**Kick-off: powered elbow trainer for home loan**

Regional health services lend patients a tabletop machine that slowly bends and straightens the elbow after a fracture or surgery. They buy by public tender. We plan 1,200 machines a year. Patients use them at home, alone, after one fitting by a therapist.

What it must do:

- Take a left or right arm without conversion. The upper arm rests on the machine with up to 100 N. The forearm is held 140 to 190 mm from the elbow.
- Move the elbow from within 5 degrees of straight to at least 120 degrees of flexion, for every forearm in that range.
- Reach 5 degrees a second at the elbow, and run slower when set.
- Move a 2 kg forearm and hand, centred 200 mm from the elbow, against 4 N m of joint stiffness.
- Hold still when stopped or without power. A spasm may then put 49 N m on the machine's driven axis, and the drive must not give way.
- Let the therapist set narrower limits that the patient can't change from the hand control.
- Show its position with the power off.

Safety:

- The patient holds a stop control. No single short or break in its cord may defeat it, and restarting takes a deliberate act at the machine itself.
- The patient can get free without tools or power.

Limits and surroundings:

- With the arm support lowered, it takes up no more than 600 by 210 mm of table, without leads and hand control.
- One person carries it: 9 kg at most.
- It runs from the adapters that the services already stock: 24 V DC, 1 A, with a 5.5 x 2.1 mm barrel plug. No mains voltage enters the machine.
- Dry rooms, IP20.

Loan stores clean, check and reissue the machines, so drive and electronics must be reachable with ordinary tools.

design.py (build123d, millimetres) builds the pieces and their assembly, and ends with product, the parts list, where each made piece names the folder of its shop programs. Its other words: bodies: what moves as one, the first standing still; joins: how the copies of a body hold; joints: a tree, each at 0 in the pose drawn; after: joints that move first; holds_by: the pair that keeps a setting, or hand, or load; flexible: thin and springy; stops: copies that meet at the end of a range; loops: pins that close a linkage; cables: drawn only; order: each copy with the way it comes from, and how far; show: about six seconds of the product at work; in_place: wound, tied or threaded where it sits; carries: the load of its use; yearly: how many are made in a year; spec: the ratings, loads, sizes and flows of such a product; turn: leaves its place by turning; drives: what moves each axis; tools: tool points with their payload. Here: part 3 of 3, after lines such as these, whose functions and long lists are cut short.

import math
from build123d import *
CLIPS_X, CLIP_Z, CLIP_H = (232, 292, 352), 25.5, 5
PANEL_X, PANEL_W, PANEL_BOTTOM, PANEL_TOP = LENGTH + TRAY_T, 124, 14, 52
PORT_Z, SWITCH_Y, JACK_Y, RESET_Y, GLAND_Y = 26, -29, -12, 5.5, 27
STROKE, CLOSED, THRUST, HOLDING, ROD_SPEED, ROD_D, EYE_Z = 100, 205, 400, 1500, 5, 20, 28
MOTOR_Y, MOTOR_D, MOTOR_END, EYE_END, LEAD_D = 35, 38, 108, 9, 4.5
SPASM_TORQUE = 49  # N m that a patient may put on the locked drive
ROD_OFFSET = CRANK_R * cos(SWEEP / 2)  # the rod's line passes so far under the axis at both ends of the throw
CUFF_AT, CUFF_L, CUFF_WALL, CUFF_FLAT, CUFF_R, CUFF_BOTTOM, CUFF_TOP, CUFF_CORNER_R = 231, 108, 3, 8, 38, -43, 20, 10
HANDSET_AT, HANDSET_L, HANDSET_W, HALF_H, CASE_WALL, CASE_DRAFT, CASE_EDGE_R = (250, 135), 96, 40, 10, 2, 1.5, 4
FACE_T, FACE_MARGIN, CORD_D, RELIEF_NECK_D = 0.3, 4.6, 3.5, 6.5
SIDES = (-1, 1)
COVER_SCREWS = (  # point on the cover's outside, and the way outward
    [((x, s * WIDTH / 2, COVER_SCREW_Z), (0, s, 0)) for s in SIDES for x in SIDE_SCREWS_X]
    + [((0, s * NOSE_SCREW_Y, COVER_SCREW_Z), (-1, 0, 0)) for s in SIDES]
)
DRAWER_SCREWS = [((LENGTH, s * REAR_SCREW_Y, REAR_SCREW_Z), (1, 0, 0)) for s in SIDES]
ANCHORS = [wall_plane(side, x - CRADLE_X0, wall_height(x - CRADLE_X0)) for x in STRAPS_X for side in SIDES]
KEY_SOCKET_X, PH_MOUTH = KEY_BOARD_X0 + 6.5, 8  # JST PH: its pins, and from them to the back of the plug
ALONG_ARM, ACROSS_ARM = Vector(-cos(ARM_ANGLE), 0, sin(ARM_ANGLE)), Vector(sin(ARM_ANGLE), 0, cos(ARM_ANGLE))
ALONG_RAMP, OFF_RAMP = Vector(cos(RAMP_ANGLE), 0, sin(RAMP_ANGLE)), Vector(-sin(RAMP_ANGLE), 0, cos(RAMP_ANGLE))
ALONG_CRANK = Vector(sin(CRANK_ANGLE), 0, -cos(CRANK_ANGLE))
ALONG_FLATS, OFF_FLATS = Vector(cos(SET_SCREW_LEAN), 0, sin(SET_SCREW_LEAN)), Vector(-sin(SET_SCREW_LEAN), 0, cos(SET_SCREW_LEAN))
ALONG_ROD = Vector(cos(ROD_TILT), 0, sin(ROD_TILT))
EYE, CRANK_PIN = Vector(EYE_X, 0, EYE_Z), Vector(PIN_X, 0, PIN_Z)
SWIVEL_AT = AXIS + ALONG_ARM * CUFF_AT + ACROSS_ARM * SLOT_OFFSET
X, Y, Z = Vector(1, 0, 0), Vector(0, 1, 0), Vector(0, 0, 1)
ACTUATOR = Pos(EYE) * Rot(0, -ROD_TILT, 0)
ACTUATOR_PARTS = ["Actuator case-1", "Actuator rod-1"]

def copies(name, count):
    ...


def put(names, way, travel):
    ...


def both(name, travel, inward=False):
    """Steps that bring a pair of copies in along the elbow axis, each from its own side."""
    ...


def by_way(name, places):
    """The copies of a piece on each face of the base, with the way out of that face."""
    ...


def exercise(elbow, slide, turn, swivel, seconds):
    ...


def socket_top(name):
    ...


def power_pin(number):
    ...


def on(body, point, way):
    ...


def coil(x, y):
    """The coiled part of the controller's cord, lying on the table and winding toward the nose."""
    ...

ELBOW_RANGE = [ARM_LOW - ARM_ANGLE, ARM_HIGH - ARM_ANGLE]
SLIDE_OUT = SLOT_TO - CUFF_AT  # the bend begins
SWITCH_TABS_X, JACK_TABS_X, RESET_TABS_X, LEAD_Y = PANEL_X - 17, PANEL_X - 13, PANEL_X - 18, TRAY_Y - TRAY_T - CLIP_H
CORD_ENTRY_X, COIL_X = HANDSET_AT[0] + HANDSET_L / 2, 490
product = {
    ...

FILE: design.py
    # The wall adapter and the microcontroller's program, which keeps each patient's angle and current limits, are left out
    # Rails: 24 V 1 A from the wall adapter, by the jack and the rocker switch, which cuts all of it, to the main board's fuse; 5 V 25 mA from the board's regulator.
    # Motor, 24 V 0.6 A, in series with its two limit switches: a soft-start MOSFET, the stop relay (2 A), then the H-bridge DRV8870 (3.6 A), by two cores of the actuator's lead.
    # The relay closes first, without load; the MOSFET then charges the bridge's capacitor with 0.2 A. Either cuts the motor, and the microcontroller reads the voltage behind each.
    # The bridge's shunt and divider cap the current at 0.6 A, and so the torque at 22 N m, whatever the program does; it can only set less.
    # The actuator's potentiometer: 5 V and an analogue input, by the other three cores; a broken core reads off the scale. The lead screw is the brake, and needs no output.
    # Keys for up, down and automatic, each with its own resistor, and the lamp: the microcontroller, by two cores of the six-core coiled cord. No short between cores reads as a key.
    # Stop key: two normally closed switches, rated 10 mA and run under 2, one to 5 V and one to ground, on two more cores. Each works its own transistor in series with the self-holding relay's coil,
    # so no single short in the cord bridges both; the microcontroller compares them. The key, a broken stop core, a loose plug or a power cut drops the relay and shuts the MOSFET.
    # Reset button: on the rear panel, by two wires to the power plug. Only a fresh press on it pulls the relay in again; no key of the controller does.
    # The actuator's lead is clipped to the tray right up to its socket; the cord's contacts go into their plug after it has passed the gland.
    "cables": [
        {"d": 1.6, "finish": "red plastic", "through": [
            on("base", (JACK_TABS_X, JACK_Y - 1.5, PORT_Z), -X), on("base", (PANEL_X - 28, -20, PORT_Z), -Y), on("base", (SWITCH_TABS_X, SWITCH_Y, PORT_Z - 3.5), X),
        ]},
        {"d": 1.6, "finish": "red plastic", "through": [
            on("base", (SWITCH_TABS_X, SWITCH_Y, PORT_Z + 3.5), -X), on("base", (456, -20, 38), (-1, 0.4, 0)), on("base", power_pin(1), -Z),
        ]},
        {"d": 1.6, "finish": "black plastic", "through": [
            on("base", (JACK_TABS_X, JACK_Y + 1.5, PORT_Z), -X), on("base", (457, -12.5, 38), -X), on("base", power_pin(2), -Z),
        ]},
        *[{"d": 1.3, "finish": "blue plastic", "through": [
            on("base", (RESET_TABS_X, RESET_Y + s * 1.5, PORT_Z), -X), on("base", (457, s * 1.5 - 5, 38), (-1, -0.5, 0)), on("base", power_pin(number), -Z),
        ]} for s, number in zip(SIDES, (3, 4))],
        {"d": LEAD_D, "finish": "black rubber", "through": [
            on("base", socket_top("actuator"), Z), on("base", (386, 28, 48), Y), on("base", (378, 53, 34), (-0.6, 0.5, -0.6)),
            *[on("base", (x, LEAD_Y, CLIP_Z), -X) for x in CLIPS_X[::-1]],
            on("actuator", (ACTUATOR * Pos(MOTOR_END + 5, MOTOR_Y)).position, -ALONG_ROD),
        ]},
        {"d": CORD_D, "finish": "black rubber", "through": [
            on("base", socket_top("handset"), Z), on("base", (460, 17, 41), (1, 0.5, 0)), on("base", (PANEL_X - 10, GLAND_Y, PORT_Z), X), on("base", (PANEL_X + 23, GLAND_Y, PORT_Z), X),
            on("base", (555, 80, 8), Y), on("base", (525, HANDSET_AT[1] - 20, 14), (-1, 0.2, 0.2)),
            *coil(COIL_X, HANDSET_AT[1]),
            on("base", (CORD_ENTRY_X + 20, HANDSET_AT[1], HALF_H), -X), on("base", (CORD_ENTRY_X - 6, HANDSET_AT[1], HALF_H), -X),
            on("base", (HANDSET_AT[0] - KEY_SOCKET_X + PH_MOUTH, HANDSET_AT[1], HALF_H + 0.6), -X),
        ]},
    ],
    "order": [
        {"put": ["Tray-1"]},
        *[put(names, -way, 6) for way, names in by_way("Tray nut", COVER_SCREWS + DRAWER_SCREWS)],
        {"group": "frame", "steps": [{"put": ["Bearing bracket-1"]}, put(copies("Stay", 2), Y, 10), put("Bearing bracket-2", Y, 10)]},
        put(copies("Cross rib", 4), Z, 35), put(copies("Anchor lug", 2), Z, 35), put("@frame", Z, 35),
        *both("Pin bush", 7, inward=True),
        put(copies("Foot", 4), -Z, 10), put(copies("Cable clip", 3), -Y, 15),
        {"group": "crankshaft", "steps": [{"put": ["Cross shaft-1"]}, *both("Crank cheek", 60), put("Pin bush-3", Y, 7), put("Pin bush-4", -Y, 7)]},
        *[{"group": f"bearing {k}", "steps": [{"put": [f"Bearing block-{k}"]}, put(f"Bush-{k}", Y * -s, 30), put([f"Dowel-{k}", f"Diamond pin-{k}"], Y * -s, 15)]} for k, s in zip((1, 2), SIDES)],
        {"put": ACTUATOR_PARTS, "turn": {"at": list(CRANK_PIN), "axis": list(Y), "angle": 9}, "path": [[-105, 0, 0], [0, 0, 80]]},  # rod first, under the front stay
        put("Clevis pin-1", -Y, 40), put("E-clip-1", Z, 15),
        put("@crankshaft", OFF_RAMP, 90), put("Clevis pin-2", -Y, 40), put("E-clip-2", ALONG_CRANK, 15),
        put("@bearing 1", -Y, 45), put("@bearing 2", Y, 45),
        put(copies("Block screw", 4)[:2], -Y, 50), put(copies("Block screw", 4)[2:], Y, 50),
        {"group": "main board", "steps": [{"put": ["Main board-1"]}, put(["Power connector-1", "Handset connector-1", "Actuator connector-1"], Z, 15)]},
        {"group": "drawer", "steps": [
            {"put": ["Drawer-1"]}, put(copies("Standoff", 4), -Z, 15),
            put("Rocker switch-1", X, 25), put("Power jack-1", X, 20), put("Jack nut-1", -X, 15), put("Cord gland-1", X, 15), put("Gland nut-1", -X, 10),
            put("Reset button-1", X, 25), put("Reset nut-1", -X, 20),
            put("@main board", Z, 40), put(copies("Board screw", 4), Z, 15),
        ]},
        put("@drawer", X, 135),
        {"group": "cover", "steps": [
            {"put": ["Cover side-1"]}, put(["Nose shell-1", "Rear shell-1"], Y, 20), put("Roof bar-1", Y, 20), put("Cover side-2", Y, 20),
            put(copies("Clinch nut", 2), -Z, 10),
            put(["Front lug-1", "Rear lug-1"], Z, 20), put(copies("Lug screw", 6), Z, 25),
        ]},
        put("@cover", Z, 110),
        *[put(names, way, 15) for way, names in by_way("Cover screw", COVER_SCREWS)],
        put(copies("Drawer screw", 2), X, 15),
        *[{"group": f"arm {k}", "steps": [{"put": [f"Arm-{k}"]}, put(f"Hub-{k}", Y * -s, 10)]} for k, s in zip((1, 2), SIDES)],
        *[{"group": f"{name.lower()} strap", "steps": [{"put": [f"{name} strap-1"]}, put(f"{name} hook tape-1", way, 55)]} for name, way in (("Front", X), ("Rear", X), ("Cuff", ALONG_ARM))],
        {"group": "cuff", "steps": [
            {"put": ["Cuff shell-1"]}, *both("Cuff stud", 20), *both("Stud washer", 8, inward=True), *both("Stud screw", 12, inward=True),
            put("Cuff liner-1", ACROSS_ARM, 70), {"put": ["@cuff strap"], "in_place": "threaded"}, put("Top pad-1", ALONG_ARM, 100),
        ]},
        put("@arm 2", Y, 45), put("Set screw-2", OFF_FLATS, 20), put("Hub plug-1", Y, 15), put("Slide shoe-2", -Y, 10),
        put("@cuff", -Y, 20), put("Knob washer-2", Y, 15), put("Wave washer-2", Y, 15), put("Cuff screw-2", Y, 20),
        put("Slide shoe-1", -Y, 10), put("@arm 1", -Y, 45), put("Set screw-1", OFF_FLATS, 20),
        put("Knob washer-1", -Y, 15), put("Wave washer-1", -Y, 15), put("Cuff screw-1", -Y, 20),
        put("Bearing plate-1", OFF_RAMP, 20), put(copies("Plate screw", 8), OFF_RAMP, 15),
        *[{"group": f"anchor {k + 1}", "steps": [{"put": [f"Strap anchor-{k + 1}"]}, put(f"Strap loop-{k + 1}", -place.y_dir, 15)]} for k, place in enumerate(ANCHORS)],
        {"group": "cradle", "steps": [
            {"put": ["Cradle-1"]}, put(["Cradle foot-1", "Cradle spine-1"], -Z, 20), put(copies("Cradle nut", 6), -Z, 15),
            *[put(name, place.z_dir, 20) for k, place in enumerate(ANCHORS) for name in (f"@anchor {k + 1}", f"Rivet-{k + 1}")],
            put("Cradle pad-1", Z, 70), put("Pad facing-1", Z, 70),
            {"put": ["@front strap"], "in_place": "threaded"}, {"put": ["@rear strap"], "in_place": "threaded"},
        ]},
        put("@cradle", Z, 30), put(copies("Cradle screw", 6)[:3], -Y, 15), put(copies("Cradle screw", 6)[3:], Y, 15),
        {"group": "dial", "steps": [{"put": ["Dial-1"]}, put("Pointer-1", -Y, 10), put("Pointer pin-1", -Y, 10)]},
        put("@dial", -Y, 15),
        {"group": "key board", "steps": [{"put": ["Key board-1"]}, put("Key connector-1", Z, 10)]},
        {"group": "controller", "steps": [
            {"put": ["Case top-1"]}, put("Key face-1", Z, 10), put("Keypad-1", -Z, 20), put("@key board", -Z, 15), put("Cord relief-1", -Z, 15),
            put("Case bottom-1", -Z, 20), put(copies("Case screw", 3), -Z, 20),
        ]},
        put("@controller", Z, 30),
    ],
    "show": [
        exercise(ELBOW_RANGE[0], -27, 0, -14, 0.8),
        exercise(4, SLIDE_OUT, 0, -10, 0.6),
        exercise(45, SLIDE_OUT, 30, -21, 1.1),
        exercise(ELBOW_RANGE[1], SLIDE_OUT, 21, -1, 1),
        exercise(45, SLIDE_OUT, 30, -21, 1),
        exercise(4, SLIDE_OUT, 0, -10, 1.1),
        exercise(0, 0, 0, 0, 0.4),
    ],
    # The cuff takes the drive's rated force square to the forearm, which sets the swivel's angle. A spasm's force comes back through the strapped upper arm.
    "carries": [{"on": ["Cuff liner-1"], "newtons": round(THRUST * ROD_OFFSET / CUFF_AT), "way": list(-ACROSS_ARM)}, {"on": ["Pad facing-1"], "newtons": 100}],
    "spec": {
        "grams": 7800,
        "volts": 24,
        "watts": 16,
        "ip": 20,  # for dry rooms
        "loads": [{"on": "Cuff shell-1", "newtons": round(1000 * SPASM_TORQUE / CUFF_AT), "way": list(-ACROSS_ARM), "at": list(SWIVEL_AT + ACROSS_ARM * (CUFF_BOTTOM + CUFF_WALL))},
                  {"joint": "elbow", "newton_metres": SPASM_TORQUE}],
    },
}
